We build assembly and inspection machines and now buy linear axes from many sources, each with its own fixings.
We want one family of two bare linear actuators, a fast one and a strong one, ready for our own motors.

1. Volume is 600 of each a year. Works cost should stay under €900 for the fast axis and €1,100 for the strong one.
2. The fast axis carries 20 kg at 1.5 m/s, pushes with 450 N and has at least 360 mm of travel. It returns to a position within 0.1 mm.
3. The strong axis carries 40 kg at 0.6 m/s and has at least 420 mm of travel. It pushes with up to 2,200 N at the carriage face and returns within 0.03 mm. It must last 5,000 km at a mean thrust of 750 N.
4. Both run level. The payload's centre of mass may lie 150 mm to either side of the centre line.
5. Without a motor, each axis fits in 900 x 200 x 100 mm (length, width, height) and weighs at most 16 kg, so that one fitter can lift it.
6. Our clamp couplings take a plain 10 mm h7 shaft. Full thrust may need no more than 9.5 N m on the fast axis and 7.8 N m on the strong one. Motor makes vary, and we name the flange with each order.
7. Our frames hold an axis with M6 screws in two rows 100 mm apart, at any place along its length. Our tool plates take four M8 screws, 100 mm apart along the travel and 165 mm across.
8. Our position sensors are held by M3 nuts and must be movable along the side.
9. Machines stand indoors at 10 to 40 °C. Dust and trimmings fall onto the strong axis from above.
10. If power fails at full speed, the carriage must stop at the end of its travel without damage.
11. Any adjustment must be possible with the axis bolted in place.

# The design

**What the carriages ask of the guides and drives**

The strong axis sets the guide load. Its 40 kg weigh 392 N, or 98 N on each of four guide blocks. An offset of 150 mm adds 392 × 150 / 102 / 2 = 288 N. The 2,200 N push acts 48 mm above the drive's axis and adds 2,200 × 48 / 106 / 2 = 498 N. The worst block carries about 0.9 kN.

The thrust, speed and torque limits then choose the drives.

| Choice | Option | Result |
|---|---|---|
| Fast drive | Screw, 20 mm lead | 4,500 rpm at 1.5 m/s, too fast for a rolled screw of this size; a steeper one costs more than a belt |
| | **Toothed belt** | 750 rpm at 120 mm a turn |
| Strong drive | Same belt and pulley | 2,200 N × 19.1 mm = 42 N m against 7.8 allowed |
| | **Ball screw, 20 mm lead** | 7.0 N m before friction, 1,800 rpm |
| Guide | One central rail above the drive | Floor 19, nut 42, guide 28 and table 20 make 109 mm, over the limit |
| | **Two rails beside the drive** | 90 mm high |
| Base | Same section in steel | About 13.7 kg for the base alone |
| | **Extruded aluminium** | About 4.7 kg |

**One base and one table for both drives**

The base is 700 mm long and 130 wide, with a 70 mm trough between the rails. On the belt axis, clamp, bumpers and tensioner use 291 mm, so 360 mm of travel needs 651 mm. At 700 mm the travels are 409 mm (belt) and 476 mm (screw).

Two size 20 rails lie 102 mm apart, with blocks at 106 mm centres. Each block is rated at 9.22 kN, ten times its worst load. One rail lies against a milled shoulder, and the other is set parallel to it.

Slots in the underside, 100 mm apart, take M6 plate nuts. Small side slots take M3 nuts, and the end plates leave 2.7 mm of each slot open so that the nuts can slide in. The table is 180 mm square, and its two raised ledges carry the M8 threads. The ledges stand 125 mm apart, which leaves room for the screw axis's 122 mm cover. The slits at their screws are 10 mm wide, because slits narrower than the 9.5 mm counterbores would leave thin edges.

**Belt: the torque limit picks the pulley**

A 24-tooth pulley at 5 mm pitch has a pitch radius of 19.1 mm, so 450 N takes 8.6 N m. With 26 teeth it would take 9.3 N m, leaving almost nothing for friction.

I set each run to 450 N. The idler's load peaks with the carriage at the tail: 2 × (450 + 450 × 561 / 1,445) = 1,250 N. I use 1.3 kN at both pulleys, or 650 N for each 6000 bearing.

The belt is 25 mm wide, polyurethane with steel cords. Each end lies in a toothed clamp, where a plate presses on eight teeth. With the carriage at the drive end, one run reaches 450 + 450 × 1,293 / 1,445 = 853 N, or 107 N a tooth.

The aluminium drive pulley is pressed 0.02 to 0.04 mm tight on its steel shaft. At 40 °C the fit loses only 14 × 12×10⁻⁶ × 20 = 0.003 mm. A key clocks the pulley and backs up the fit.

The idler turns in a sliding fork. One M6 screw, reached through the tail plate, draws the fork back. Four M5 screws lock it: at 5 kN each and a friction of 0.15 they hold 3 kN.

**Screw: held at one end, free at the other**

A 25 mm lead would need 8.8 N m. A 10 mm lead would need 3,600 rpm. The 20 mm lead takes 7.0 N m before friction, at 1,800 rpm.

A preloaded pair of 7001 angular contact bearings takes thrust both ways at the drive end. The tail bearing can slide in its housing as the screw warms. Both housings are 58 mm wide, so the guide blocks pass 1 mm beside them.

With a shock factor of 1.5, the 7.7 kN screw lasts (7,700 / 1,125)³ × 20 = 6,400 km at 750 N. The nut has about 0.25 mm of radial float in its bracket and is tightened last, so it centres on the screw.

**Stopping a carriage that has lost power**

Two urethane bumpers cushion the carriage at each end, with about 1,000 N/mm a pair. The loaded belt carriage, about 22.7 kg, brings 25.5 J at 1.5 m/s. That takes 7.1 mm and 7.1 kN. At least 9 mm is free at every stop.

At the belt's tail end the bumpers ride on the carriage and strike a dowelled seat beside the idler, so the blow bypasses the tensioner. On the screw axis they meet the table, so only the spinning screw and motor brake through the nut. The screw counts as 0.5 × 1.35 × (2π × 10 / 20)² = 6.7 kg. With the carriage's 43 kg that gives 4.2 mm and 4.2 kN at 0.6 m/s.

**Processes that 600 of each can pay for**

Shared extrusions spread their dies over 1,200 axes. Casting tools for the smaller pieces would not pay, so those are machined.

| Pieces | Material | Process and what it asks |
|---|---|---|
| Base, table, cover | Aluminium 6063-T6 | Extruded; mating faces, pockets and holes are then cut |
| End plates, pulley box, fork, seat, belt clamp, nut bracket | Aluminium 6061-T6 | Milled; pockets and gaps get cutter radii |
| Box cap | Aluminium 6061-T6 | Turned; seat and spigot in one chucking |
| Pulleys | Aluminium 6061-T6 | Toothed bar, sawn and turned; flanges are separate |
| Pulley flanges | Aluminium 5052-H32 | Laser cut, flared in a die |
| Input shaft, idler axle | Steel C45 | Turned and ground |
| Screw housings | Steel C45 | Milled and bored |
| Retainer, collar | Steel 11SMnPb30 | Turned |
| Plate nuts, clamp plates | Steel S235 | Sawn bar; laser-cut plate |

Rails, blocks, belt, ball screw, bearings, bumpers and fasteners are bought. The screw is rolled and the four end plates share one outline, both for cost. No cable or hose belongs to a bare axis.

**Building it and getting back in**

1. Plate nuts, dowels, rails and blocks go onto the base.
2. Shaft, pulley and bearings enter the pulley box as one set from the cap's side.
3. Seat, fork and end plates follow. The belt is threaded and clamped in the open, then the table goes on.
4. The screw goes in with its supports and nut bracket already fitted. The table is run to both ends before the floating housing and the nut are tightened.
5. The screw axis's end plates and bumpers follow, and the cover goes on last, with four screws.

The belt is re-tensioned from the tail end, and its lock screws are reached from above.

**Check against the brief**

| Need | Verdict |
|---|---|
| Cost | Not costed. Shared extrusions, one end plate outline and a rolled screw serve it; quotes must be set against €900 and €1,100 before release |
| Payload and offset | Met: worst block about 0.9 kN of 9.22 kN |
| Travel | Met: 409 and 476 mm against 360 and 420 |
| Thrust within the torque limit | To be tested: 8.6 and 7.0 N m leave about 10% for friction. The drags must be summed first; if they exceed it, a smaller pulley or lead is needed |
| Speed | To be tested: 750 and 1,800 rpm |
| Return to position | To be tested: estimates are 0.08 and 0.02 mm; belt stretch and nut play are still to be calculated |
| 5,000 km at 750 N | To be tested: the screw reaches it by calculation; the bearing pair is not calculated and must be, with its preload, before release |
| Size | Met: 804 x 180 x 90 and 725 x 180 x 90 mm, within 900 x 200 x 100 |
| Mass | By estimate 26.8 kg for the two, the screw axis about 14 kg of the 16 allowed; to be weighed |
| Frame, tool and sensor fixings | Met: full-length slots for M6, 100 mm apart, and for M3; M8 threads at 100 x 165 mm |
| Shaft for the couplings | Both are 10 mm h7. The fast one gives a coupling only 11 mm, to be tested; the strong one stands 1 mm out of its plate and takes a coupling once the plate is bored to order |
| Varying motors | Met. The strong axis's drive plate is stocked with a pilot hole and finished to order. The fast axis's pulley box has four M6 holes in its shaft side, 36 x 58 mm apart and at least 3 mm clear of the box screws, and its 20 mm opening centres the flange by a stepped sleeve, which is drawn off before the coupling goes on; a fixed spigot would need a web that covers part of the shaft's 11 mm. Without the holes every box would be drilled to order; with them only the stand-off flange is made to order |
| 10 to 40 °C | Pulley fit met: 0.020 − 0.003 = 0.017 mm stays; the rest to be tested |
| Falling dust | Met from above: the cover is 102 + 20 = 122 mm wide and shades the drive and both rails, where 118 mm would leave the outer 2 mm of each rail open. The sides are open |
| Power failure | To be tested: 7.1 and 4.2 mm of at least 9 mm, without the motors' own inertia, where each kg cm² counts as 0.3 and 9.9 kg. On the fast axis an offset payload adds 20 × 315 × 150 / 106 / 2 = 4.5 kN sideways a block, to be checked with its height against the static rating |
| Adjustment in place | Met: belt tension is set through the tail plate and locked from above |

Trade-offs I accept, and points still open:

- At a steady 2,200 N, the screw lasts only about 250 km. That thrust is for peaks.
- At 2 m/s the belt axis's bumpers would use 9.5 of the 10 mm free at the drive end, so I keep to 1.5 m/s.
- A stop at the drive end puts about 5 kN into each upper M5 of the end plate, against a proof load of about 8 kN in grade 8.8; the sum with preload is still to be done.
- The rails' 48 mm bolt pitch and the narrow ball nut are made to order, which costs money.
- About 7 N in the middle of the cover closes the 1.7 mm that its sag leaves above the table, so nobody may lean on it. Open: the table needs slide strips to bear the cover, as there is no height for edges stiff enough.
- The belt's input shaft stands only 11 mm out of its box, which limits the choice of coupling. Open: we must ask for your hubs' clamping length and, if it is more, lengthen the shaft.
- Both drives can be pushed back, so upright use would need a motor brake.

design.py (build123d, millimetres) builds the pieces and their assembly, and ends with product, the parts list, where each made piece names the folder of its shop programs. Its other words: bodies: what moves as one, the first standing still; joins: how the copies of a body hold; joints: a tree, each at 0 in the pose drawn; flexible: thin and springy; stops: copies that meet at the end of a range; couples: gears, screws, belts and cables; order: each copy with the way it comes from, and how far; show: about six seconds of the product at work; stands: false if it is held, hung or bolted down; mounted: what a wall, door or bench holds; set: formed after fitting; part_of: the larger machine; in_place: wound, tied or threaded where it sits; carries: the load of its use; yearly: how many are made in a year; spec: the ratings, loads, sizes and flows of such a product; tools: tool points with their payload; unit: two parts of one bought reducer or screw; tolerances: datums, sizes and fits that matter, by piece. Part 1 of 2:

FILE: design.py
"""Two twin-rail linear actuators of one series, sold as bare axes: an open belt unit and a covered ball screw unit."""
import math

from build123d import *


# In each unit x runs from the base's drive end, y from its centre line and z from its underside.
SCREW_UNIT_AT = (134, -283, 0)
TABLE_X = 350

# Metric screws and their holes
PITCH = {3: 0.5, 4: 0.7, 5: 0.8, 6: 1, 8: 1.25}
CLEAR = {3: 3.4, 4: 4.5, 5: 5.5, 6: 6.6}
HEAD = {3: (5.5, 2.5), 4: (7, 3), 5: (8.5, 4), 6: (10, 5)}  # ISO 4762: head diameter, key
SINK_D, SINK = 9.5, 5.5  # counterbore for M5
LEAD_IN = 0.5
DOWEL_D, DOWEL_L, DOWEL_IN = 4, 12, 7
DOWEL_TIGHT, DOWEL_SLIP = 3.98, 4.07

# Base
BASE_L, BASE_W, BASE_H = 700, 130, 41
SEAT_Z, SEAT_OUT, SHOULDER_Z = 42, 62, 44
SECOND_RAIL_PLAY = 0.3  # the second rail is set parallel to the first
TROUGH_W, TROUGH_Z = 70, 18.5
FLOOR_Z, PAD_W = 19, 14  # two milled pads stand proud of the raw trough and carry all that is bolted into it
FOOT_SLOT_Y, FOOT_SLOT_W, FOOT_ROOM_W, FOOT_LIP, FOOT_ROOM_H = 50, 6.5, 11, 3.5, 6.5  # T-slots for M6 plate nuts
CLAMP_GROOVE_Z, CLAMP_GROOVE_H, CLAMP_GROOVE_DEEP = 5, 6.5, 4.5
SENSOR_SLOT_Z, SENSOR_SLOT_W, SENSOR_ROOM_W, SENSOR_BAND_W = 30.5, 3.4, 6, 10  # T-slot for M3 nuts
SENSOR_BAND_DEEP, SENSOR_LIP, SENSOR_DEEP = 0.8, 2.3, 5.5  # an ISO 4032 nut slides in past the end plates
CHAMBER_R = 0.8
CHAMBERS = [
    [(1.2, 9.4), (19, 9.4), (19, 16.5), (1.2, 16.5)],
    [(28, 9), (36, 9), (36, 16.5), (28, 16.5)],
    [(37.5, 19), (46, 19), (46, 12), (58, 12), (58, 14), (62.5, 14), (62.5, 25), (57, 25), (57, 28.5), (37.5, 28.5)],
]
RAIL_THREAD, RAIL_CORE = 12, 15  # the core holes open into the chambers
PORT_Y, PORT_ZS, PORT_DEEP = 41, (14, 38), 15.5  # the lower counterbores open into the end plates' notches
WEB_Y, WEB_DEEP = 23.5, 11  # tapped holes in the floor's webs
BASE_DOWEL_Z, BASE_DOWEL_DEEP = 9.5, 9
PLATE_NUT, PLATE_NUT_XS = (25, 10, 6), (100, 350, 600)

# Size 20 profile rails with caged-ball blocks
RAIL_Y, RAIL_W, RAIL_H = 51, 20, 15.5
RAIL_END_GAP = 1  # the end plates bear on the base alone
RAIL_FIRST, RAIL_PITCH, RAIL_BOLTS, RAIL_SINK = 19.5, 48, 15, 6  # drilled to order; stock rails of this size have a pitch of 60
RAIL_HALF = [(9.5, 0), (RAIL_W / 2, 0.5), (RAIL_W / 2, 5), (7, 7), (7, 9), (RAIL_W / 2, 12.5), (RAIL_W / 2, 14.3), (8, 14.8), (7.5, RAIL_H)]
BLOCK_X, BLOCK_W, BLOCK_H, BLOCK_GAP = 53, 42, 28, 4.5
BLOCK_BODY, BLOCK_L, BLOCK_HOLES, BLOCK_DEEP = 46.5, 66.5, 32, 8.5
SEAL_T, SEAL_SCREW_Y, SEAL_SCREW_Z = 2, 12.5, 23
FITTING_YS, FITTING_SHANK_D, FITTING_SHANK_L = (-SEAL_SCREW_Y, 0, SEAL_SCREW_Y), 2.5, 7
RAIL_XS = [RAIL_FIRST + k * RAIL_PITCH for k in range(RAIL_BOLTS)]

# Table, from its underside
TABLE_Z = SEAT_Z + BLOCK_H
TABLE_L, TABLE_W, FIELD_T, LEDGE_H, LEDGE_Y, SKIRT_Y, SKIRT_H = 180, 180, 10, 20, 62.5, 75, 6.5
SLIT_W = 10  # wider than the counterbores, so that no thin edges are left beside them
PAYLOAD_HOLES, PAYLOAD_DEEP = (100, 165), 16  # M8
CLAMP_X, CLAMP_HOLES = 45, (55, 49)
TABLE_DOWEL_X = 6  # off centre, so that the table goes on one way only
TABLE_POCKET, TABLE_POCKET_R, TABLE_POCKET_DEEP = (42, 46), 8.5, 3.5  # over the clamp plates
TABLE_RELIEF_W = 36  # the idler's flanges pass under the far end

# End plates
PLATE_T, PLATE_W, PLATE_BOTTOM, PLATE_TOP = 12, 120, 2.5, 86.5
FOOT_NOTCH_Y, FOOT_NOTCH_Z, TOP_NOTCH_Y, TOP_NOTCH_Z = 42, 11.5, 50, 82
FOOT_NOTCH_R = 3.5
COVER_SCREW_Y, COVER_SCREW_DEEP = 32, 7
SHAFT_HOLE_D = 11.5
BELT_WINDOW, BELT_WINDOW_R = (30, 46), 3.5

# Bumpers: a pair gives about 1000 N a mm, and at every stop it has 9 mm or more to give way
BUMPER_D, BUMPER_L, BUMPER_STUD, BUMPER_DEEP = 15, 22, 6, 7.2
SCREW_BUMPER_Y, SCREW_BUMPER_Z = 25, TABLE_Z + FIELD_T / 2  # on both end plates, where they meet the table
BELT_BUMPER_Y, BELT_BUMPER_Z = 20, 59  # on the drive plate, where they meet the belt clamp
LEG_BUMPER_Y, LEG_BUMPER_Z = 24.5, 29.5  # on the belt clamp's legs, where they meet the fork seat

# Cover
COVER_L, COVER_W, COVER_T = BASE_L + 2 * PLATE_T, 2 * RAIL_Y + RAIL_W, 2  # it shades both rails
COVER_LIP, COVER_LIP_H, COVER_RETURN, COVER_RETURN_T, COVER_LINE_Z = 1.5, 4.1, 8, 1.2, -2  # its edges are channels, open inward
COVER_HEAD_D, COVER_HEAD_H = 6, 0.8  # the screws' heads stay under the plane of the table's ledges
COVER_GROOVE_YS, COVER_GROOVE_W, COVER_GROOVE_DEEP = (6, 11, 16, 21, 26, 38, 43), 1.8, 0.5

# Belt and pulleys: round-tooth 5M profile
BELT_PITCH, BELT_W, BELT_BACK, BELT_PLD, TOOTH_R, TOOTH_FLANK = 5, 25, 0.9, 0.57, 1.45, 0.6
PULLEY_TEETH, PULLEY_FACE, PULLEY_L, GROOVE_W = 24, 27, 32, 3.1
PULLEY_R = PULLEY_TEETH * BELT_PITCH / (2 * math.pi)
PULLEY_OD = 2 * (PULLEY_R - BELT_PLD)
FLANGE_D, FLANGE_T = 43, 1.5
FLARE_D, FLARE_ANGLE, FLARE_R = 37, 12, 3  # the flange's rim leans away from the belt
SPIGOT_D, RIM_D, RIM_T = 31, 32.9, 0.5  # the rim is rolled over the flange
FLANGE_BORE = SPIGOT_D + 0.3
BELT_Z, INPUT_X, IDLER_X = 50, -52, 610.5
BELT_LOOP = 2 * (IDLER_X - INPUT_X) + PULLEY_TEETH * BELT_PITCH

# Belt clamp, from the middle of its top
CLAMP_L, CLAMP_W, CLAMP_T, CLAMP_DEEP = 156, 58, 16, 9
CLAMP_CHANNEL_W, CLAMP_CHANNEL, CLAMP_GROOVE, CLAMP_GROOVE_Z0, CLAMP_GROOVES = 26, 1.3, (29, 3), 3.6, 25
CLAMP_TOOTHED, CLAMP_NOTCH_R = CLAMP_GROOVES * BELT_PITCH, 5.5
LEG_FROM, LEG_TO, LEG_GAP, LEG_H, EAR_T = 32, 68, 34, 48, 8  # the legs straddle the return run, and the ears stop short of the fork
CLAMP_PLATE, CLAMP_PLATE_T, CLAMP_PLATE_R = (40, 44), 3, 8
CLAMP_PLATE_X, CLAMP_PLATE_HOLES = (CLAMP_TOOTHED - CLAMP_PLATE[0]) / 2, (20, 34)

# Pulley box and input shaft, from the shaft's axis
BOX_L, BOX_W, BOX_H, BOX_CHAMFER = 80, 72, 73, 3
BOX_POCKET, BOX_POCKET_R = (36, 44), 8.5
BOX_BORE = 46  # lets the pulley in on its shaft, and turns the belt's end round it
BOX_SCREWS, BOX_SCREW_DEEP = (54, 44), 15.5
BOX_OPENING = 20  # it also centres the motor's stand-off flange
MOTOR_HOLES, MOTOR_DEEP = (36, 58), 12  # M6, for that flange
BEARING_6000, BEARING_7001 = (10, 26, 8), (12, 28, 8)  # bore, outside, width
SHAFT_END, COUPLING_D = 47, 9.99  # 10 h7
JOURNAL_D = 10.004  # 10 k5
SHAFT_D, SHAFT_BODY_D, SHAFT_SHOULDER, SHAFT_EDGE = 14, 13.98, 25, 0.3
SHAFT_SEAT_D, SHAFT_SEAT_L = 14.035, 30  # 0.02 to 0.04 tight in the pulley, so that friction carries the reversing torque
SHAFT_COLLAR_D, SHAFT_COLLAR_L = 17, 5
CAP_D, CAP_T, CAP_PCD, CAP_SCREW_DEEP = 62, 3, 53, 6.5
CAP_RECESS_D, CAP_SPIGOT_D, CAP_SPIGOT = CAP_D + 0.4, BOX_BORE - 0.02, (BOX_W - BOX_POCKET[0]) / 2 - CAP_T
WAVE_D, WAVE_BORE, WAVE_T, WAVE_H = 25.6, 21.4, 0.3, 1.4  # wave washer for a 6000 bearing, 3.2 high when free
COUNTERSINK_D = 6.72  # ISO 10642 M3
KEY_W, KEY_L, KEY_IN_SHAFT, KEY_IN_HUB = 5, 32, 3, 2.3  # DIN 6885 A, in keyways P9 and JS9
KEY_AT = 6  # the key clocks the pulley before the press begins

# Idler fork, from the axle
FORK_TIP, FORK_ROOT, FORK_END, FORK_W, FORK_H, FORK_GAP = -12, 25.5, 72, 59, 22, 34.3
FORK_R = 3
FORK_SLOT, FORK_SCREW_XS, FORK_SCREW_DEEP = (28, 69.5), (45, 65), 14
INSERT_D, INSERT_PITCH, INSERT_L, TENSION_ROOM = 10, 1.25, 12, 34
TENSION_SINK_D, TENSION_SINK = 11, 6.5
AXLE_L, AXLE_D, AXLE_CLIP_AT = 64, BEARING_6000[0] - 0.01, FORK_W / 2 + 0.1
IDLER_BORE, IDLER_SHOULDER = BEARING_6000[1] - 0.015, PULLEY_L / 2 - BEARING_6000[2]
AXLE_GROOVE_D, AXLE_GROOVE_W, AXLE_CLIP_T = 9.6, 1.1, 1  # DIN 471 10 x 1
BORE_GROOVE_D, BORE_GROOVE_W, BORE_CLIP_T = 27.2, 1.3, 1.2  # DIN 472 26 x 1.2
SHIM_D, SHIM_T = 16, 1  # DIN 988

# Fork seat: it guides the fork between two lips, and its horns are the table's far stop
FORK_SEAT_X, FORK_SEAT_L, FORK_SEAT_W, FORK_SEAT_SINK = 599, 100, 64, 9
HORN_L, HORN_R = 41, 8.5
GUIDE_W, GUIDE_H = FORK_W + 0.06, 2
SEAT_DOWEL_XS = (690, 610)
FORK_SEAT_H = BELT_Z - FORK_H / 2 - FLOOR_Z

# Ball screw and its supports
SCREW_Z, SCREW_END = 42, -13
SCREW_D, SCREW_LEAD, SCREW_STARTS, BALL_D, BALL_CIRCLE = 20, 20, 2, 3.175, 20.75
FIXED_X, FIXED_L, FLOATING_X, FLOATING_L, HOUSING_W = 34, 44, 633, 20, 58  # the guide blocks pass 1 beside them
HOUSING_SHOULDER, HOUSING_TOP_W, HOUSING_H, HOUSING_SINK_D, HOUSING_SINK = 33, 36, 41, 9, 7
FIXED_SCREW_XS, FIXED_DOWEL_X, FIXED_PASSAGE = (44, 62), 53, 22
TAIL_SCREW_XS = (FLOATING_X + FLOATING_L / 2, 665.5)
RETAINER_D, RETAINER_T, RETAINER_SPIGOT, RETAINER_GAP, RETAINER_BORE, RETAINER_PCD, RETAINER_DEEP = 44, 5, 4, 0.6, 17, 36, 8.5
RETAINER_NOSE, RETAINER_SPIGOT_D, RETAINER_RELIEF, RETAINER_RELIEF_DEEP = RETAINER_SPIGOT + RETAINER_GAP, BEARING_7001[1] - 0.1, 23, 1
COLLAR_D, COLLAR_L, COLLAR_BORE = 16, 11, BEARING_7001[0] + 0.1
LOCK_NUT_D, LOCK_NUT_FLATS, LOCK_NUT_L, LOCK_THREAD_L = 22, 19, 8, 13  # M12 x 1
NUT_D, NUT_BODY, NUT_FLANGE_D, NUT_FLANGE_T, NUT_FLATS, NUT_PCD = 37, 37, 58, 10, 42, 47  # a narrow nut, made to order to lie between the blocks
LUBRICATOR_D, LUBRICATOR_L, LUBRICATOR_PCD, LUBRICATOR_DEEP = 36, 12, 28, 8.5
NUT_SINK_D, LUBRICATOR_SINK_D, LUBRICATOR_SINK = 9, 6, 3.3  # no head stands out toward a support
BRACKET_BORE = NUT_D + 0.5  # the nut centres itself on the screw before its flange is tightened
BRACKET_L, BRACKET_W, BRACKET_BELOW, BRACKET_DEEP = 50, 58, 21.5, 9
PAIR_X = FIXED_X + RETAINER_SPIGOT
SCREW_SHOULDER = PAIR_X + 2 * BEARING_7001[2]
LOCK_NUT_X = PAIR_X - COLLAR_L - LOCK_NUT_L
TAIL_BEARING_X = FLOATING_X + (FLOATING_L - BEARING_6000[2]) / 2
SCREW_THREAD = (SCREW_SHOULDER + 3, FLOATING_X - 2)
CENTRE_H, BRACKET_TOP = SCREW_Z - FLOOR_Z, TABLE_Z - SCREW_Z

# Travel from bumper to bumper
BELT_RANGE = [BUMPER_L + CLAMP_L / 2 - TABLE_X, FORK_SEAT_X - BUMPER_L - LEG_TO - TABLE_X]
SCREW_RANGE = [BUMPER_L + TABLE_L / 2 - TABLE_X, BASE_L - BUMPER_L - TABLE_L / 2 - TABLE_X]
BELT_MM_PER_DEG, SCREW_MM_PER_DEG = PULLEY_TEETH * BELT_PITCH / 360, SCREW_LEAD / 360
KEY_ANGLE = math.radians((TABLE_X - INPUT_X) % BELT_PITCH / BELT_MM_PER_DEG)

# Estimated ratings: payload in kg, thrust in N, and the input torque in N m that gives it
BELT_PAYLOAD, BELT_THRUST, BELT_TORQUE = 20, 450, 9.5
SCREW_PAYLOAD, SCREW_THRUST, SCREW_TORQUE = 40, 2200, 7.8

SIDES = (-1, 1)
LOW = (Align.CENTER, Align.CENTER, Align.MIN)
UP, DOWN, FORWARD, BACK, FAR, NEAR = (0, 0, 1), (0, 0, -1), (1, 0, 0), (-1, 0, 0), (0, 1, 0), (0, -1, 0)


def grid(a, b):
    return [(i * a / 2, j * b / 2) for i in SIDES for j in SIDES]


def circle_of(d, angles):
    return [(d / 2 * math.cos(math.radians(a)), d / 2 * math.sin(math.radians(a))) for a in angles]


PORTS = [(s * PORT_Y, z) for z in PORT_ZS for s in SIDES]
BASE_DOWELS = [(s * WEB_Y, BASE_DOWEL_Z) for s in SIDES]
WEB_HOLES = [(x, s * WEB_Y) for x in FIXED_SCREW_XS + TAIL_SCREW_XS for s in SIDES]
BLOCKS = grid(2 * BLOCK_X, 2 * RAIL_Y)
BLOCK_SCREWS = [(x + u, y + v) for x, y in BLOCKS for u, v in grid(BLOCK_HOLES, BLOCK_HOLES)]
LEDGE_SCREWS = [(x, y) for x, y in BLOCK_SCREWS if abs(y) > LEDGE_Y]
CLAMP_SCREWS = [(s * CLAMP_X + u, v) for s in SIDES for u, v in grid(*CLAMP_HOLES)]
BRACKET_SCREWS = [(x, y) for x, y in CLAMP_SCREWS if abs(x) < CLAMP_X]
TABLE_DOWELS = [(TABLE_DOWEL_X, s * CLAMP_HOLES[1] / 2) for s in SIDES]  # these and the fixed housing's take the thrust
FIXED_DOWELS = [(FIXED_DOWEL_X, s * WEB_Y) for s in SIDES]
SEAT_DOWELS = [(x, s * WEB_Y) for x, s in zip(SEAT_DOWEL_XS, SIDES)]
CLAMP_PLATE_SCREWS = [(s * CLAMP_PLATE_X + u, v) for s in SIDES for u, v in grid(*CLAMP_PLATE_HOLES)]
CLAMP_GROOVE_XS = [(k - CLAMP_GROOVES // 2) * BELT_PITCH for k in range(CLAMP_GROOVES)]
BOX_DOWELS = [(s * BOX_SCREWS[0] / 2, 0) for s in SIDES]
CAP_SCREWS = circle_of(CAP_PCD, (45, 135, 225, 315))
RETAINER_SCREWS = circle_of(RETAINER_PCD, (45, 135, 225, 315))
NUT_SCREWS = circle_of(NUT_PCD, (30, 150, 210, 330))
LUBRICATOR_SCREWS = circle_of(LUBRICATOR_PCD, (0, 180))
COVER_SCREWS = [(x, s * COVER_SCREW_Y) for x in (-PLATE_T / 2, BASE_L + PLATE_T / 2) for s in SIDES]
FORK_SCREWS = [(x, s * WEB_Y) for x in FORK_SCREW_XS for s in SIDES]
SEAT_HOLD_DOWNS = [(x - FORK_SEAT_X, s * WEB_Y) for x in TAIL_SCREW_XS for s in SIDES]
SEAT_THREADS = [(IDLER_X + x - FORK_SEAT_X, y) for x, y in FORK_SCREWS]
FIXED_HOLD_DOWNS, FLOATING_HOLD_DOWNS = [x - FIXED_X for x in FIXED_SCREW_XS], [FLOATING_L / 2]


def both_sides(half):
    """A whole outline from its half on the positive side."""
    return half + [(-p[0], *p[1:]) for p in reversed(half)]


def outline(points, mode=Mode.ADD):
    """Adds to the open sketch the face within points (u, v) or (u, v, corner radius)."""
    face = Face(Wire.make_polygon([p[:2] for p in points]))
    for radius in sorted({p[2] for p in points if len(p) > 2}):
        corners = [p[:2] for p in points if p[2:] == (radius,)]
        face = face.fillet_2d(radius, [v for v in face.vertices() if any(math.dist(c, (v.X, v.Y)) < 1e-6 for c in corners)])
    add(face, mode=mode)


def turned(points, mode=Mode.ADD):
    """Revolves the section (radius, z) about z, in the open part."""
    with BuildSketch(Plane.XZ) as section:
        outline(points)
    revolve(section.sketch, Axis.Z, mode=mode)


def holes(points, way, *steps, lead_in=0):
    """Cuts holes that enter the open part at points and run along way; each step is (diameter, depth)."""
    with Locations(*[Plane(p, z_dir=way) for p in points]):
        for d, depth in steps:
            Cylinder(d / 2, depth, align=LOW, mode=Mode.SUBTRACT)
        if lead_in:
            Cone(steps[0][0] / 2 + lead_in, steps[0][0] / 2, lead_in, align=LOW, mode=Mode.SUBTRACT)


def tapped(d, depth, pitch=None):
    """The steps of a blind tapped hole: the thread, and the core hole under it."""
    pitch = pitch or PITCH[d]
    return (d, depth), (round(d - pitch, 2), round(depth + 2.5 * pitch, 1))


def reamed(d, depth):
    """The steps of a blind dowel hole: the reamed length, and the drilled hole under it."""
    return (d, depth), (round(d - 0.2, 1), depth + 1)


PRESSED_DOWEL, SLIDING_DOWEL = reamed(DOWEL_TIGHT, DOWEL_IN + 1), reamed(DOWEL_SLIP, DOWEL_L - DOWEL_IN + 1)


# ---------------------------------------------------------------- pieces of both units

def base_outline(stock=0.0):
    """The extruded section (y, z); stock stands on the underside, the rail seats, their shoulders and the two pads."""
    side, lip, roof = BASE_W / 2, FOOT_LIP, FOOT_LIP + FOOT_ROOM_H
    shoulder = RAIL_Y - RAIL_W / 2 + stock

    def foot_slot(s):
        return [(FOOT_SLOT_Y + s * FOOT_SLOT_W / 2, -stock), (FOOT_SLOT_Y + s * FOOT_SLOT_W / 2, lip, 0.5),
                (FOOT_SLOT_Y + s * FOOT_ROOM_W / 2, lip, 0.4), (FOOT_SLOT_Y + s * FOOT_ROOM_W / 2, roof, 0.4)]

    def sensor_slot(s):
        band, mouth, room = (SENSOR_SLOT_Z + s * w / 2 for w in (SENSOR_BAND_W, SENSOR_SLOT_W, SENSOR_ROOM_W))
        return [(side, band), (side - SENSOR_BAND_DEEP, band - s), (side - SENSOR_BAND_DEEP, mouth, 0.4), (side - SENSOR_LIP, mouth, 0.4),
                (side - SENSOR_LIP, room, 0.4), (side - SENSOR_DEEP, room, 0.4)]

    pad = [(WEB_Y + PAD_W / 2, TROUGH_Z), (WEB_Y + PAD_W / 2, FLOOR_Z + stock), (WEB_Y - PAD_W / 2, FLOOR_Z + stock), (WEB_Y - PAD_W / 2, TROUGH_Z)]
    low, high, back = CLAMP_GROOVE_Z, CLAMP_GROOVE_Z + CLAMP_GROOVE_H, side - CLAMP_GROOVE_DEEP
    return both_sides([
        *foot_slot(-1), *foot_slot(1)[::-1], (side - 2 - stock, -stock), (side, 2),
        (side, low, 0.5), (back, low, 0.5), (back, high, 0.5), (side, high, 0.5),
        *sensor_slot(-1), *sensor_slot(1)[::-1], (side, BASE_H, 1),
        (SEAT_OUT, BASE_H), (SEAT_OUT, SEAT_Z + stock), (shoulder, SEAT_Z + stock), (shoulder, SHOULDER_Z),
        (TROUGH_W / 2, SHOULDER_Z, 1), (TROUGH_W / 2, TROUGH_Z, 3), *pad])


def base_chambers():
    return [[(s * y, z, CHAMBER_R) for y, z in chamber] for chamber in CHAMBERS for s in SIDES]


def make_base():
    with BuildPart() as base:
        with BuildSketch(Plane.YZ):
            outline(base_outline())
            for chamber in base_chambers():
                outline(chamber, Mode.SUBTRACT)
            with Locations((RAIL_Y - RAIL_W / 2 - SECOND_RAIL_PLAY, SEAT_Z)):
                Rectangle(RAIL_W, RAIL_H, align=(Align.MIN, Align.MIN), mode=Mode.SUBTRACT)
        extrude(amount=BASE_L)
        holes([(x, s * RAIL_Y, SEAT_Z) for x in RAIL_XS for s in SIDES], DOWN, (5, RAIL_THREAD), (5 - PITCH[5], RAIL_CORE))
        holes([(x, y, FLOOR_Z) for x, y in WEB_HOLES], DOWN, *tapped(5, WEB_DEEP))
        holes([(x, y, FLOOR_Z) for x, y in FIXED_DOWELS + SEAT_DOWELS], DOWN, *PRESSED_DOWEL, lead_in=0.3)
        holes([(0, y, z) for y, z in PORTS], FORWARD, *tapped(5, PORT_DEEP))
        holes([(BASE_L, y, z) for y, z in PORTS], BACK, *tapped(5, PORT_DEEP))
        holes([(0, y, z) for y, z in BASE_DOWELS], FORWARD, (DOWEL_TIGHT, BASE_DOWEL_DEEP), lead_in=0.3)
    return base.part


def make_plate_nut():
    with BuildPart() as nut:
        Box(*PLATE_NUT, align=LOW)
        Hole(6 / 2)
    return nut.part


def table_outline(stock=0.0):
    """The extruded section (y, z); stock stands on the ledges, the underside and the skirts."""
    return both_sides([(SKIRT_Y, -stock), (SKIRT_Y, -SKIRT_H - stock, 0.5), (TABLE_W / 2, -SKIRT_H - stock, 0.5),
                       (TABLE_W / 2, LEDGE_H + stock), (LEDGE_Y, LEDGE_H + stock), (LEDGE_Y, FIELD_T, 0.4)])


def make_table():
    with BuildPart() as table:
        with BuildSketch(Plane.YZ):
            outline(table_outline())
        extrude(amount=TABLE_L / 2, both=True)
        holes([(x, y, LEDGE_H) for x, y in BLOCK_SCREWS + CLAMP_SCREWS], DOWN, (CLEAR[5], LEDGE_H), (SINK_D, LEDGE_H - FIELD_T + SINK))
        with BuildSketch(Plane.XY.offset(FIELD_T)):
            with Locations(*[(x, y - math.copysign(SINK_D / 2, y)) for x, y in LEDGE_SCREWS]):
                SlotCenterToCenter(SINK_D, SLIT_W, rotation=90)
        extrude(amount=LEDGE_H, mode=Mode.SUBTRACT)
        holes([(x, y, LEDGE_H) for x, y in grid(*PAYLOAD_HOLES)], DOWN, *tapped(8, PAYLOAD_DEEP))
        holes([(x, y, 0) for x, y in TABLE_DOWELS], UP, *SLIDING_DOWEL, lead_in=0.3)
        with BuildSketch():
            with Locations(*[(s * CLAMP_PLATE_X, 0) for s in SIDES]):
                RectangleRounded(*TABLE_POCKET, TABLE_POCKET_R)
            with Locations((CLAMP_PLATE_X, 0)):
                Rectangle(TABLE_L / 2, TABLE_RELIEF_W, align=(Align.MIN, Align.CENTER))
        extrude(amount=TABLE_POCKET_DEEP, mode=Mode.SUBTRACT)
    return table.part


def plate_outline(top_notch_r=None):
    corner = (TOP_NOTCH_Y, TOP_NOTCH_Z, top_notch_r) if top_notch_r else (TOP_NOTCH_Y, TOP_NOTCH_Z)
    return both_sides([(FOOT_NOTCH_Y, PLATE_BOTTOM, 1.5), (FOOT_NOTCH_Y, FOOT_NOTCH_Z, FOOT_NOTCH_R), (PLATE_W / 2, FOOT_NOTCH_Z, 1.5),
                       (PLATE_W / 2, TOP_NOTCH_Z, 1), corner, (TOP_NOTCH_Y, PLATE_TOP, 0.8)])


def end_plate():
    """What the four end plates share; the inner face lies on x = 0."""
    with BuildPart() as plate:
        with BuildSketch(Plane.YZ):
            outline(plate_outline())
        extrude(amount=-PLATE_T)
        holes([(-PLATE_T, y, z) for y, z in PORTS], FORWARD, (CLEAR[5], PLATE_T), (SINK_D, SINK))
        holes([(-PLATE_T / 2, s * COVER_SCREW_Y, PLATE_TOP) for s in SIDES], DOWN, *tapped(3, COVER_SCREW_DEEP))
    return plate.part


# ---------------------------------------------------------------- belt unit

def make_belt_drive_plate():
    with BuildPart() as plate:
        add(end_plate())
        with BuildSketch(Plane.YZ):
            with Locations((0, BELT_Z)):
                RectangleRounded(*BELT_WINDOW, BELT_WINDOW_R)
        extrude(amount=-PLATE_T, mode=Mode.SUBTRACT)
        holes([(0, y, BELT_Z + z) for y, z in grid(*BOX_SCREWS)], BACK, (CLEAR[5], PLATE_T), (SINK_D, SINK))
        holes([(0, s * BELT_BUMPER_Y, BELT_BUMPER_Z) for s in SIDES], BACK, *tapped(4, BUMPER_DEEP))
        holes([(0, y, z) for y, z in BASE_DOWELS], BACK, *SLIDING_DOWEL, lead_in=0.3)
        holes([(-PLATE_T, y, BELT_Z + z) for y, z in BOX_DOWELS], FORWARD, *SLIDING_DOWEL, lead_in=0.3)
    return plate.part


def make_belt_tail_plate():
    with BuildPart() as plate:
        add(end_plate())
        holes([(-PLATE_T, 0, BELT_Z)], FORWARD, (CLEAR[6], PLATE_T), (TENSION_SINK_D, TENSION_SINK))
    return plate.part


def make_pulley_box():
    face = BOX_L / 2
    with BuildPart() as box:
        Box(BOX_L, BOX_W, BOX_H)
        chamfer(box.edges().filter_by(Axis.Y).group_by(Axis.X)[0], BOX_CHAMFER)
        with BuildSketch(Plane.YZ.offset(face)):
            RectangleRounded(*BOX_POCKET, BOX_POCKET_R)
        extrude(amount=-face, mode=Mode.SUBTRACT)
        holes([(0, BOX_W / 2, 0)], NEAR, (CAP_RECESS_D, CAP_T), (BOX_OPENING, BOX_W))
        holes([(0, BOX_W / 2 - CAP_T, 0)], NEAR, (BOX_BORE, CAP_SPIGOT + BOX_POCKET[0]), lead_in=LEAD_IN)
        holes([(0, -BOX_POCKET[0] / 2, 0)], NEAR, (BEARING_6000[1], SHAFT_SHOULDER + BEARING_6000[2] - BOX_POCKET[0] / 2), lead_in=LEAD_IN)
        holes([(x, BOX_W / 2 - CAP_T, z) for x, z in CAP_SCREWS], NEAR, *tapped(3, CAP_SCREW_DEEP))
        holes([(face, y, z) for y, z in grid(*BOX_SCREWS)], BACK, *tapped(5, BOX_SCREW_DEEP))
        holes([(face, y, z) for y, z in BOX_DOWELS], BACK, *PRESSED_DOWEL, lead_in=0.3)
        holes([(x, -BOX_W / 2, z) for x, z in grid(*MOTOR_HOLES)], FAR, *tapped(6, MOTOR_DEEP))
    return box.part


def make_box_cap():
    """Its spigot centres it in the box; it carries the far bearing and the wave washer behind it."""
    seat, spigot = BEARING_6000[1] / 2, CAP_SPIGOT_D / 2
    with BuildPart() as cap:
        turned([(0, WAVE_H), (seat, WAVE_H), (seat, LEAD_IN - CAP_SPIGOT), (seat + LEAD_IN, -CAP_SPIGOT), (spigot - LEAD_IN, -CAP_SPIGOT), (spigot, LEAD_IN - CAP_SPIGOT),
                (spigot, 0), (CAP_D / 2 - LEAD_IN, 0), (CAP_D / 2, LEAD_IN), (CAP_D / 2, CAP_T), (0, CAP_T)])
        with Locations(*[(x, y, CAP_T) for x, y in CAP_SCREWS]):
            CounterSinkHole(CLEAR[3] / 2, COUNTERSINK_D / 2, counter_sink_angle=90)
    return cap.part


def make_input_shaft():
    """Along z, with its drive end (10 mm, plain, for a clamp coupling) downward. The pulley is pressed on from above, up to the collar."""
    journal, body, end, top = JOURNAL_D / 2, SHAFT_BODY_D / 2, COUPLING_D / 2, SHAFT_SHOULDER + BEARING_6000[2]
    shoulder = [(body, SHAFT_SHOULDER - SHAFT_EDGE), (body - SHAFT_EDGE, SHAFT_SHOULDER), (journal, SHAFT_SHOULDER)]
    cap_side = shoulder + [(journal, top - LEAD_IN), (journal - LEAD_IN, top), (0, top)]
    drive_side = shoulder + [(journal, top), (end, top), (end, SHAFT_END - LEAD_IN), (end - LEAD_IN, SHAFT_END), (0, SHAFT_END)]
    with BuildPart() as shaft:
        turned(cap_side + [(r, -z) for r, z in reversed(drive_side)])
        with Locations((0, 0, -PULLEY_L / 2)):
            Cylinder(SHAFT_SEAT_D / 2, SHAFT_SEAT_L, align=LOW)
        with Locations((0, 0, -PULLEY_L / 2 - SHAFT_COLLAR_L)):
            Cylinder(SHAFT_COLLAR_D / 2, SHAFT_COLLAR_L, align=LOW)
        with BuildSketch(Plane.YZ.offset(SHAFT_D / 2 - KEY_IN_SHAFT)):
            with Locations((0, KEY_AT)):
                SlotOverall(KEY_L, KEY_W, rotation=90)
        extrude(amount=KEY_W, mode=Mode.SUBTRACT)
    return shaft.part


def pulley_teeth():
    """The section of the toothed bar; one groove lies on +x."""
    with BuildSketch() as teeth:
        Circle(PULLEY_OD / 2)
        with PolarLocations(PULLEY_OD / 2, PULLEY_TEETH):
            SlotCenterToCenter(2 * TOOTH_FLANK, GROOVE_W, mode=Mode.SUBTRACT)
        fillet([v for v in teeth.vertices() if math.hypot(v.X, v.Y) > PULLEY_OD / 2 - 0.01], 0.4)
    return teeth.sketch


def pulley(bore, staked):
    """Teeth between two spigots; when staked, the spigots' edges are rolled out over the flanges."""
    end, seat = PULLEY_L / 2, PULLEY_FACE / 2 + FLANGE_T
    rim = [(SPIGOT_D / 2, seat), (RIM_D / 2, seat), (RIM_D / 2, seat + RIM_T), (SPIGOT_D / 2 - 1, seat + RIM_T), (SPIGOT_D / 2 - 1, end)]
    half = (rim if staked else [(SPIGOT_D / 2, end)]) + [(bore / 2 + LEAD_IN, end), (bore / 2, end - LEAD_IN)]
    with BuildPart() as wheel:
        extrude(pulley_teeth(), amount=PULLEY_FACE / 2, both=True)
        Hole(bore / 2)
        turned(half + [(r, -z) for r, z in reversed(half)])
    return wheel.part


def make_drive_pulley(staked=True):
    with BuildPart() as wheel:
        add(pulley(SHAFT_D, staked))
        Box(SHAFT_D / 2 + KEY_IN_HUB, KEY_W, PULLEY_L, align=(Align.MIN, Align.CENTER, Align.CENTER), mode=Mode.SUBTRACT)
    return wheel.part


def make_idler_pulley(staked=True):
    with BuildPart() as wheel:
        add(pulley(IDLER_BORE, staked))
        with Locations(*[(0, 0, s * (IDLER_SHOULDER - BORE_GROOVE_W / 2)) for s in SIDES]):
            Cylinder(BORE_GROOVE_D / 2, BORE_GROOVE_W, mode=Mode.SUBTRACT)
    return wheel.part


def flange_faces(rim):
    """The flange's inner and outer face (radius, z), from the bend out to the radius rim."""
    lean = math.radians(FLARE_ANGLE)
    rise = (rim - FLARE_D / 2) * math.tan(lean)
    return ([(FLARE_D / 2, 0, FLARE_R + FLANGE_T), (rim, rise)],
            [(FLARE_D / 2 - FLANGE_T * math.tan(lean / 2), FLANGE_T, FLARE_R), (rim, rise + FLANGE_T / math.cos(lean))])


def make_pulley_flange():
    inner, outer = flange_faces(FLANGE_D / 2)
    with BuildPart() as flange:
        turned([(FLANGE_BORE / 2, 0), *inner, *reversed(outer), (FLANGE_BORE / 2, FLANGE_T)])
    return flange.part


def make_idler_axle():
    with BuildPart() as axle:
        Cylinder(AXLE_D / 2, AXLE_L)
        chamfer(axle.edges().filter_by(GeomType.CIRCLE), LEAD_IN)
        with BuildSketch(*[Plane.XY.offset(s * (AXLE_CLIP_AT + AXLE_GROOVE_W / 2)) for s in SIDES]):
            Circle(AXLE_D)
            Circle(AXLE_GROOVE_D / 2, mode=Mode.SUBTRACT)
        extrude(amount=AXLE_GROOVE_W / 2, both=True, mode=Mode.SUBTRACT)
    return axle.part


def mirrored(half):
    """A whole outline (x, y) from its half on the far side."""
    return half + [(p[0], -p[1], *p[2:]) for p in reversed(half)]


def fork_outline():
    return mirrored([(FORK_END, FORK_W / 2), (FORK_TIP, FORK_W / 2), (FORK_TIP, FORK_GAP / 2), (FORK_ROOT, FORK_GAP / 2, FORK_R)])


def make_idler_fork():
    with BuildPart() as fork:
        with BuildSketch():
            outline(fork_outline())
            with Locations(*[(sum(FORK_SLOT) / 2, s * WEB_Y) for s in SIDES]):
                SlotOverall(FORK_SLOT[1] - FORK_SLOT[0], CLEAR[5], mode=Mode.SUBTRACT)
        extrude(amount=FORK_H / 2, both=True)
        holes([(0, FORK_W / 2, 0)], NEAR, (BEARING_6000[0], FORK_W), lead_in=0.3)
        holes([(FORK_END, 0, 0)], BACK, *tapped(INSERT_D, INSERT_L + 2, INSERT_PITCH), (CLEAR[6], TENSION_ROOM))
    return fork.part


def seat_outline():
    return mirrored([(FORK_SEAT_L, FORK_SEAT_W / 2), (0, FORK_SEAT_W / 2), (0, FORK_GAP / 2), (HORN_L, FORK_GAP / 2, HORN_R)])


def make_fork_seat():
    with BuildPart() as seat:
        with BuildSketch():
            outline(seat_outline())
        extrude(amount=FORK_SEAT_H + GUIDE_H)
        with Locations((FORK_SEAT_L / 2, 0, FORK_SEAT_H)):
            Box(FORK_SEAT_L, GUIDE_W, GUIDE_H, align=LOW, mode=Mode.SUBTRACT)
        holes([(x, y, FORK_SEAT_H) for x, y in SEAT_HOLD_DOWNS], DOWN, (CLEAR[5], FORK_SEAT_H), (SINK_D, FORK_SEAT_SINK))
        holes([(x, y, FORK_SEAT_H) for x, y in SEAT_THREADS], DOWN, *tapped(5, FORK_SCREW_DEEP))
        holes([(x - FORK_SEAT_X, y, 0) for x, y in SEAT_DOWELS], UP, (DOWEL_SLIP, FORK_SEAT_H), lead_in=0.3)
    return seat.part


def clamp_outline():
    end, root = CLAMP_L / 2, CLAMP_TOOTHED / 2
    return mirrored([(root, LEG_GAP / 2, CLAMP_NOTCH_R), (end, LEG_GAP / 2), (end, CLAMP_W / 2),
                     (-end, CLAMP_W / 2), (-end, CLAMP_CHANNEL_W / 2), (-root, CLAMP_CHANNEL_W / 2, CLAMP_NOTCH_R)])


def make_belt_clamp():
    """Both ends of the belt are laid into its grooves and screwed down in the open; the table then goes onto its dowels."""
    with BuildPart() as clamp:
        with BuildSketch():
            outline(clamp_outline())
        extrude(amount=-CLAMP_T)
        with Locations(*[(LEG_FROM, s * (CLAMP_W + LEG_GAP) / 4, 0) for s in SIDES]):
            Box(LEG_TO - LEG_FROM, (CLAMP_W - LEG_GAP) / 2, LEG_H, align=(Align.MIN, Align.CENTER, Align.MAX))
        with Locations((LEG_TO, 0, -EAR_T)):
            Box(CLAMP_L, CLAMP_W, LEG_H, align=(Align.MIN, Align.CENTER, Align.MAX), mode=Mode.SUBTRACT)
        Box(CLAMP_L, CLAMP_CHANNEL_W, 2 * CLAMP_CHANNEL, mode=Mode.SUBTRACT)
        with BuildSketch():
            with Locations(*[(x, 0) for x in CLAMP_GROOVE_XS]):
                SlotOverall(*CLAMP_GROOVE, rotation=90)
        extrude(amount=-CLAMP_GROOVE_Z0, mode=Mode.SUBTRACT)
        holes([(x, y, 0) for x, y in CLAMP_SCREWS], DOWN, *tapped(5, CLAMP_DEEP))
        holes([(x, y, 0) for x, y in CLAMP_PLATE_SCREWS], DOWN, *tapped(3, CAP_SCREW_DEEP))
        holes([(x, y, 0) for x, y in TABLE_DOWELS], DOWN, *PRESSED_DOWEL, lead_in=0.3)
        holes([(LEG_TO, s * LEG_BUMPER_Y, LEG_BUMPER_Z - TABLE_Z) for s in SIDES], BACK, *tapped(4, BUMPER_DEEP))
    return clamp.part


def make_clamp_plate():
    with BuildPart() as plate:
        with BuildSketch():
            RectangleRounded(*CLAMP_PLATE, CLAMP_PLATE_R)
        extrude(amount=CLAMP_PLATE_T)
        with Locations(*[(x, y, CLAMP_PLATE_T) for x, y in grid(*CLAMP_PLATE_HOLES)]):
            CounterSinkHole(CLEAR[3] / 2, COUNTERSINK_D / 2, counter_sink_angle=90)
    return plate.part


# ---------------------------------------------------------------- ball screw unit

def make_screw_tail_plate():
    with BuildPart() as plate:
        add(end_plate())
        holes([(0, s * SCREW_BUMPER_Y, SCREW_BUMPER_Z) for s in SIDES], BACK, *tapped(4, BUMPER_DEEP))
    return plate.part


def make_screw_drive_plate():
    """Stocked with a pilot hole only, reamed true to its dowels. From that hole the maker opens it for the coupling,
    and taps it for the stand-off flange of the motor that the buyer names."""
    with BuildPart() as plate:
        add(make_screw_tail_plate())
        holes([(-PLATE_T, 0, SCREW_Z)], FORWARD, (SHAFT_HOLE_D, PLATE_T))
        holes([(0, y, z) for y, z in BASE_DOWELS], BACK, *SLIDING_DOWEL, lead_in=0.3)
    return plate.part


def cover_outline():
    edge, w = COVER_W / 2, COVER_GROOVE_W / 2
    grooves = [p for y in reversed(COVER_GROOVE_YS) for p in ((y + w, COVER_T), (y, COVER_T - COVER_GROOVE_DEEP, 0.4), (y - w, COVER_T))]
    wall, tip, floor = edge - COVER_LIP, edge - COVER_RETURN, COVER_RETURN_T - COVER_LIP_H
    line = [(edge, COVER_LINE_Z - w / 2), (edge - COVER_GROOVE_DEEP / 2, COVER_LINE_Z, 0.4), (edge, COVER_LINE_Z + w / 2)]
    return both_sides([(wall, 0, 0.5), (wall, floor, 0.5), (tip, floor, 0.5), (tip, -COVER_LIP_H, 0.5), (edge, -COVER_LIP_H, 0.5), *line, (edge, COVER_T, 0.5), *grooves])


def make_cover():
    with BuildPart() as cover:
        with BuildSketch(Plane.YZ.offset(-PLATE_T)):
            outline(cover_outline())
        extrude(amount=COVER_L)
        holes([(x, y, COVER_T) for x, y in COVER_SCREWS], DOWN, (CLEAR[3], COVER_T))
    return cover.part


def housing_outline():
    """The section (y, z) of both supports, about the screw's axis."""
    shoulder, top = HOUSING_SHOULDER - CENTRE_H, HOUSING_H - CENTRE_H
    return both_sides([(HOUSING_W / 2, -CENTRE_H), (HOUSING_W / 2, shoulder), (HOUSING_TOP_W / 2, shoulder), (HOUSING_TOP_W / 2, top)])


def housing(length, hold_downs):
    with BuildPart() as block:
        with BuildSketch(Plane.YZ):
            outline(housing_outline())
        extrude(amount=length)
        holes([(x, s * WEB_Y, HOUSING_SHOULDER - CENTRE_H) for x in hold_downs for s in SIDES], DOWN, (CLEAR[5], HOUSING_SHOULDER), (HOUSING_SINK_D, HOUSING_SINK))
    return block.part


def make_fixed_housing():
    with BuildPart() as block:
        add(housing(FIXED_L, FIXED_HOLD_DOWNS))
        holes([(0, 0, 0)], FORWARD, (BEARING_7001[1], SCREW_SHOULDER - FIXED_X), (FIXED_PASSAGE, FIXED_L), lead_in=LEAD_IN)
        holes([(0, y, z) for y, z in RETAINER_SCREWS], FORWARD, *tapped(4, RETAINER_DEEP))
        holes([(x - FIXED_X, y, -CENTRE_H) for x, y in FIXED_DOWELS], UP, *SLIDING_DOWEL, lead_in=0.3)
    return block.part


def make_floating_housing():
    with BuildPart() as block:
        add(housing(FLOATING_L, FLOATING_HOLD_DOWNS))
        holes([(0, 0, 0)], FORWARD, (BEARING_6000[1], FLOATING_L), lead_in=LEAD_IN)
    return block.part


def make_bearing_retainer():
    """Its spigot clamps the outer rings of the bearing pair; the flange stays just clear of the housing."""
    with BuildPart() as retainer:
        turned([(RETAINER_BORE / 2, -RETAINER_T), (RETAINER_D / 2, -RETAINER_T), (RETAINER_D / 2, 0), (RETAINER_SPIGOT_D / 2, 0),
                (RETAINER_SPIGOT_D / 2, RETAINER_NOSE - LEAD_IN), (RETAINER_SPIGOT_D / 2 - LEAD_IN, RETAINER_NOSE),
                (RETAINER_RELIEF / 2, RETAINER_NOSE), (RETAINER_RELIEF / 2, RETAINER_NOSE - RETAINER_RELIEF_DEEP), (RETAINER_BORE / 2, RETAINER_NOSE - RETAINER_RELIEF_DEEP)])
        holes([(x, y, 0) for x, y in RETAINER_SCREWS], DOWN, (CLEAR[4], RETAINER_T))
    return retainer.part


def make_collar():
    with BuildPart() as collar:
        Cylinder(COLLAR_D / 2, COLLAR_L, align=LOW)
        Hole(COLLAR_BORE / 2)
    return collar.part


def make_nut_bracket():
    with BuildPart() as bracket:
        with Locations((0, 0, -BRACKET_BELOW)):
            Box(BRACKET_L, BRACKET_W, BRACKET_BELOW + BRACKET_TOP, align=LOW)
        holes([(BRACKET_L / 2, 0, 0)], BACK, (BRACKET_BORE, BRACKET_L), lead_in=LEAD_IN)
        holes([(BRACKET_L / 2, y, z) for y, z in NUT_SCREWS], BACK, *tapped(5, BRACKET_DEEP))
        holes([(x, y, BRACKET_TOP) for x, y in BRACKET_SCREWS], DOWN, *tapped(5, BRACKET_DEEP))
        holes([(x, y, BRACKET_TOP) for x, y in TABLE_DOWELS], DOWN, *PRESSED_DOWEL, lead_in=0.3)
    return bracket.part


# ---------------------------------------------------------------- bought parts

def make_rail():
    with BuildPart() as rail:
        with BuildSketch(Plane.YZ.offset(RAIL_END_GAP)):
            outline(both_sides(RAIL_HALF))
        extrude(amount=BASE_L - 2 * RAIL_END_GAP)
        holes([(x, 0, RAIL_H) for x in RAIL_XS], DOWN, (6, RAIL_H), (SINK_D, RAIL_SINK))
    return rail.part


def block_section(inset):
    """A block's section, with the way for its rail."""
    with BuildSketch() as way:
        outline(both_sides(RAIL_HALF))
        offset(amount=0.1, kind=Kind.INTERSECTION)
    with BuildSketch() as section:
        side = BLOCK_W / 2 - inset
        outline(both_sides([(side, BLOCK_GAP, 1.5), (side, BLOCK_H - inset, 0.8)]))
        add(way.sketch, mode=Mode.SUBTRACT)
    return section.sketch


def make_guide_block():
    with BuildPart() as block:
        extrude(Plane.YZ * block_section(0), amount=BLOCK_BODY / 2, both=True)
        holes([(x, y, BLOCK_H) for x, y in grid(BLOCK_HOLES, BLOCK_HOLES)], DOWN, (5, BLOCK_DEEP))
    return block.part


def make_block_end_caps():
    """The two resin caps that turn the balls round, each with its wiper."""
    with BuildPart() as caps:
        for s in SIDES:
            extrude(Plane.YZ.offset(s * BLOCK_BODY / 2) * block_section(0.4), amount=(BLOCK_L - BLOCK_BODY) / 2 - SEAL_T, dir=(s, 0, 0))
            extrude(Plane.YZ.offset(s * (BLOCK_L / 2 - SEAL_T)) * block_section(0.9), amount=SEAL_T, dir=(s, 0, 0))
            holes([(s * BLOCK_L / 2, y, SEAL_SCREW_Z) for y in FITTING_YS], (-s, 0, 0), (FITTING_SHANK_D, FITTING_SHANK_L))
    return caps.part


def make_block_fittings():
    """On each end cap, the heads of the two wiper screws and a flush grease nipple."""
    with BuildPart() as fittings:
        for s in SIDES:
            with BuildSketch(Plane.YZ.offset(s * BLOCK_L / 2)):
                with Locations(*[(side * SEAL_SCREW_Y, SEAL_SCREW_Z) for side in SIDES]):
                    Circle(2)
                    RegularPolygon(0.75, 6, major_radius=False, mode=Mode.SUBTRACT)
                with Locations((0, SEAL_SCREW_Z)):
                    Circle(2.5)
                    Circle(1, mode=Mode.SUBTRACT)
            extrude(amount=s * 1.2)
            with Locations(*[at(s * BLOCK_L / 2, y, SEAL_SCREW_Z, (-s, 0, 0)) for y in FITTING_YS]):
                Cylinder(FITTING_SHANK_D / 2, FITTING_SHANK_L, align=LOW)
    return fittings.part


def belt_point(s, h):
    """The point s along the pitch line from the top of the drive pulley, and h outside it."""
    span, wrap, r = IDLER_X - INPUT_X, math.pi * PULLEY_R, PULLEY_R + h
    s %= BELT_LOOP
    if s < span:
        return Vector(s, 0, r)
    if s < span + wrap:
        return Vector(span + r * math.sin((s - span) / PULLEY_R), 0, r * math.cos((s - span) / PULLEY_R))
    if s < 2 * span + wrap:
        return Vector(2 * span + wrap - s, 0, -r)
    return Vector(r * math.sin((s - BELT_LOOP) / PULLEY_R), 0, r * math.cos((s - BELT_LOOP) / PULLEY_R))

def make_timing_belt():
    span, first = IDLER_X - INPUT_X, TABLE_X - INPUT_X
    land, flank = -BELT_PLD, -BELT_PLD - TOOTH_FLANK
    edges = []
    for k in range(round(BELT_LOOP / BELT_PITCH)):
        s = first + k * BELT_PITCH
        a, b, tip, c, d, e = [belt_point(s + u, h) for u, h in ((-TOOTH_R, land), (-TOOTH_R, flank), (0, flank - TOOTH_R),
                                                                 (TOOTH_R, flank), (TOOTH_R, land), (BELT_PITCH - TOOTH_R, land))]
        edges += [Edge.make_line(a, b), Edge.make_three_point_arc(b, tip, c), Edge.make_line(c, d), Edge.make_line(d, e)]
    with BuildPart() as belt:
        with BuildSketch(Plane.XZ):
            with Locations((span / 2, 0)):
                SlotCenterToCenter(span, 2 * (PULLEY_R + BELT_BACK))
        extrude(amount=BELT_W / 2, both=True)
        extrude(Face(Wire(edges)), amount=BELT_W, both=True, mode=Mode.SUBTRACT)
    return belt.part


def make_ball_screw():
    """Along z, as x runs in the unit; the drive end is 10 h7, for a clamp coupling."""
    end, journal, tail = 10 / 2, BEARING_7001[0] / 2, BEARING_6000[0] / 2
    start, stop = SCREW_THREAD
    neck, groove = LOCK_NUT_X - 3, TAIL_BEARING_X + BEARING_6000[2]
    with BuildPart() as raceway:
        with BuildLine() as turn:
            Helix(SCREW_LEAD, SCREW_LEAD, BALL_CIRCLE / 2)
        with BuildSketch(Plane(turn.line @ 0, z_dir=turn.line % 0)):
            Circle(BALL_D / 2)
        sweep(path=turn.line, is_frenet=True)
    with BuildPart() as screw:
        turned([(0, SCREW_END), (end - LEAD_IN, SCREW_END), (end, SCREW_END + LEAD_IN), (end, neck), (journal - LEAD_IN, neck), (journal, neck + LEAD_IN),
                (journal, SCREW_SHOULDER), (COLLAR_D / 2, SCREW_SHOULDER), (COLLAR_D / 2, start), (SCREW_D / 2, start), (SCREW_D / 2, stop),
                (tail + 2, stop), (tail + 2, TAIL_BEARING_X), (tail, TAIL_BEARING_X), (tail, groove), (AXLE_GROOVE_D / 2, groove),
                (AXLE_GROOVE_D / 2, groove + AXLE_GROOVE_W), (tail, groove + AXLE_GROOVE_W), (tail, groove + 3 - LEAD_IN), (tail - LEAD_IN, groove + 3), (0, groove + 3)])
        with Locations(*[(0, 0, z) for z in range(start - SCREW_LEAD, stop + 1, SCREW_LEAD // SCREW_STARTS)]):
            add(raceway.part, mode=Mode.SUBTRACT)
    return screw.part


def make_ball_nut():
    """Along z; the flange's seat lies on z = 0 and its flats face along y."""
    with BuildPart() as nut:
        with BuildSketch():
            Circle(NUT_FLANGE_D / 2)
            Rectangle(NUT_FLANGE_D, NUT_FLATS, mode=Mode.INTERSECT)
            with Locations(*NUT_SCREWS):
                Circle(CLEAR[5] / 2, mode=Mode.SUBTRACT)
        extrude(amount=-NUT_FLANGE_T)
        Cylinder(NUT_D / 2 - 0.01, NUT_BODY, align=LOW)
        chamfer(nut.edges().filter_by(GeomType.CIRCLE).sort_by(Axis.Z)[-1], LEAD_IN)
        holes([(0, 0, -NUT_FLANGE_T)], UP, (SCREW_D + 0.2, NUT_FLANGE_T + NUT_BODY), (SCREW_D + 9, 1))
        holes([(x, y, -NUT_FLANGE_T) for x, y in NUT_SCREWS], UP, (NUT_SINK_D, SINK))
        holes([(x, y, NUT_BODY) for x, y in LUBRICATOR_SCREWS], DOWN, (3, LUBRICATOR_DEEP))
    return nut.part


def make_lubricator():
    with BuildPart() as case:
        Cylinder(LUBRICATOR_D / 2, LUBRICATOR_L, align=LOW)
        chamfer(case.edges().filter_by(GeomType.CIRCLE).sort_by(Axis.Z)[-1], LEAD_IN)
        Hole(SCREW_D / 2 + 0.2)
        holes([(x, y, LUBRICATOR_L) for x, y in LUBRICATOR_SCREWS], DOWN, (CLEAR[3], LUBRICATOR_L), (LUBRICATOR_SINK_D, LUBRICATOR_SINK))
    return case.part


def make_lock_nut():
    with BuildPart() as nut:
        Cylinder(LOCK_NUT_D / 2, LOCK_NUT_L, align=LOW)
        Box(LOCK_NUT_FLATS, LOCK_NUT_D, LOCK_NUT_L, align=LOW, mode=Mode.INTERSECT)
        Hole(BEARING_7001[0] / 2)
        holes([(0, 0, LOCK_NUT_L / 2)], FAR, (3, LOCK_NUT_D))
    return nut.part


def ball_track(bore, outside, width, play=0.0, mode=Mode.ADD):
    """The room that a bearing's balls sweep, in the open part."""
    with Locations((0, 0, width / 2)):
        Torus((bore + outside) / 4, 0.15 * (outside - bore) + play, mode=mode)


def make_inner_ring(bore, outside, width):
    with BuildPart() as ring:
        Cylinder(bore / 2 + 0.16 * (outside - bore), width, align=LOW)
        Hole(bore / 2)
        ball_track(bore, outside, width, 0.05, Mode.SUBTRACT)
    return ring.part


def make_outer_ring(bore, outside, width):
    """With the balls and both seals, which lie a little below its faces."""
    inside, seal, r = bore / 2 + 0.16 * (outside - bore) + 0.05, outside / 2 - 0.16 * (outside - bore), outside / 2
    with BuildPart() as ring:
        turned([(inside, 0.3), (seal, 0.3), (seal, 0), (r, 0), (r, width), (seal, width), (seal, width - 0.3), (inside, width - 0.3)])
        ball_track(bore, outside, width)
    return ring.part


def make_shaft_circlip():
    inner, lug, back, gap = AXLE_GROOVE_D / 2, 3.3, 1.8, 2.4
    with BuildPart() as ring:
        with BuildSketch():
            with Locations((0, 0.2 * back)):
                Circle(inner + 0.8 * back)
            with Locations((0, -0.6 * inner)):
                Rectangle(gap + 6, inner + lug, align=(Align.CENTER, Align.MAX))
            Circle(inner + lug, mode=Mode.INTERSECT)
            Circle(inner, mode=Mode.SUBTRACT)
            Rectangle(gap, inner + 2 * lug, align=(Align.CENTER, Align.MAX), mode=Mode.SUBTRACT)
            with Locations(*[(s * 2.7, -6) for s in SIDES]):
                Circle(0.75, mode=Mode.SUBTRACT)
        extrude(amount=AXLE_CLIP_T)
    return ring.part


def make_bore_circlip():
    outer, lug, back, gap = BORE_GROOVE_D / 2, 4.7, 2.8, 5.3
    eyes = [(s * 4.7, -10) for s in SIDES]
    with BuildPart() as ring:
        with BuildSketch():
            Circle(outer)
            with Locations((0, -0.2 * back)):
                Circle(outer - 0.8 * back, mode=Mode.SUBTRACT)
            with Locations(*eyes):
                Circle(lug / 2)
                Circle(1, mode=Mode.SUBTRACT)
            Circle(outer, mode=Mode.INTERSECT)
            Rectangle(gap, 2 * outer, align=(Align.CENTER, Align.MAX), mode=Mode.SUBTRACT)
        extrude(amount=BORE_CLIP_T)
    return ring.part


def make_ring(bore, outside, width):
    with BuildPart() as ring:
        Cylinder(outside / 2, width, align=LOW)
        Hole(bore / 2)
    return ring.part


def wave_edge(d):
    """Three waves round a circle."""
    turns, wave = [math.radians(10 * k) for k in range(36)], (WAVE_H - WAVE_T) / 2
    return Edge.make_spline([(d / 2 * math.cos(a), d / 2 * math.sin(a), wave + wave * math.cos(3 * a)) for a in turns], periodic=True)


def make_wave_washer():
    with BuildPart() as washer:
        extrude(Face.make_surface_from_curves(wave_edge(WAVE_BORE), wave_edge(WAVE_D)), amount=WAVE_T, dir=UP)
    return washer.part


def make_key():
    with BuildPart() as key:
        with BuildSketch():
            SlotOverall(KEY_L, KEY_W)
        extrude(amount=KEY_W)
    return key.part


def make_dowel():
    with BuildPart() as pin:
        Cylinder(DOWEL_D / 2, DOWEL_L, align=LOW)
        chamfer(pin.edges().filter_by(GeomType.CIRCLE), 0.4)
    return pin.part


def make_bumper():
    with BuildPart() as bumper:
        Cylinder(BUMPER_D / 2, BUMPER_L, align=LOW)
        fillet(bumper.edges().sort_by(Axis.Z)[-1], 1)
        with Locations((0, 0, -BUMPER_STUD)):
            Cylinder(4 / 2, BUMPER_STUD, align=LOW)
    return bumper.part


def socket(top, key, depth):
    """Cuts a hexagon socket down from z = top in the open part."""
    with BuildSketch(Plane.XY.offset(top)) as hexagon:
        RegularPolygon(key / 2, 6, major_radius=False)
    extrude(hexagon.sketch, amount=-depth, mode=Mode.SUBTRACT)


def shank(d, length):
    return [(0, -length), (0.38 * d, -length), (d / 2, 0.12 * d - length)]


def make_cap_screw(d, length):
    head, key = HEAD[d]
    with BuildPart() as screw:
        turned([*shank(d, length), (d / 2, 0), (head / 2, 0), (head / 2, 0.9 * d), (0.45 * head, d), (0, d)])
        socket(d, key, 0.55 * d)
    return screw.part


def make_low_head_screw():
    with BuildPart() as screw:
        turned([*shank(3, 8), (1.5, 0), (COVER_HEAD_D / 2, 0), (COVER_HEAD_D / 2, COVER_HEAD_H, 0.5), (0, COVER_HEAD_H)])
        socket(COVER_HEAD_H, 1.5, 1)
    return screw.part
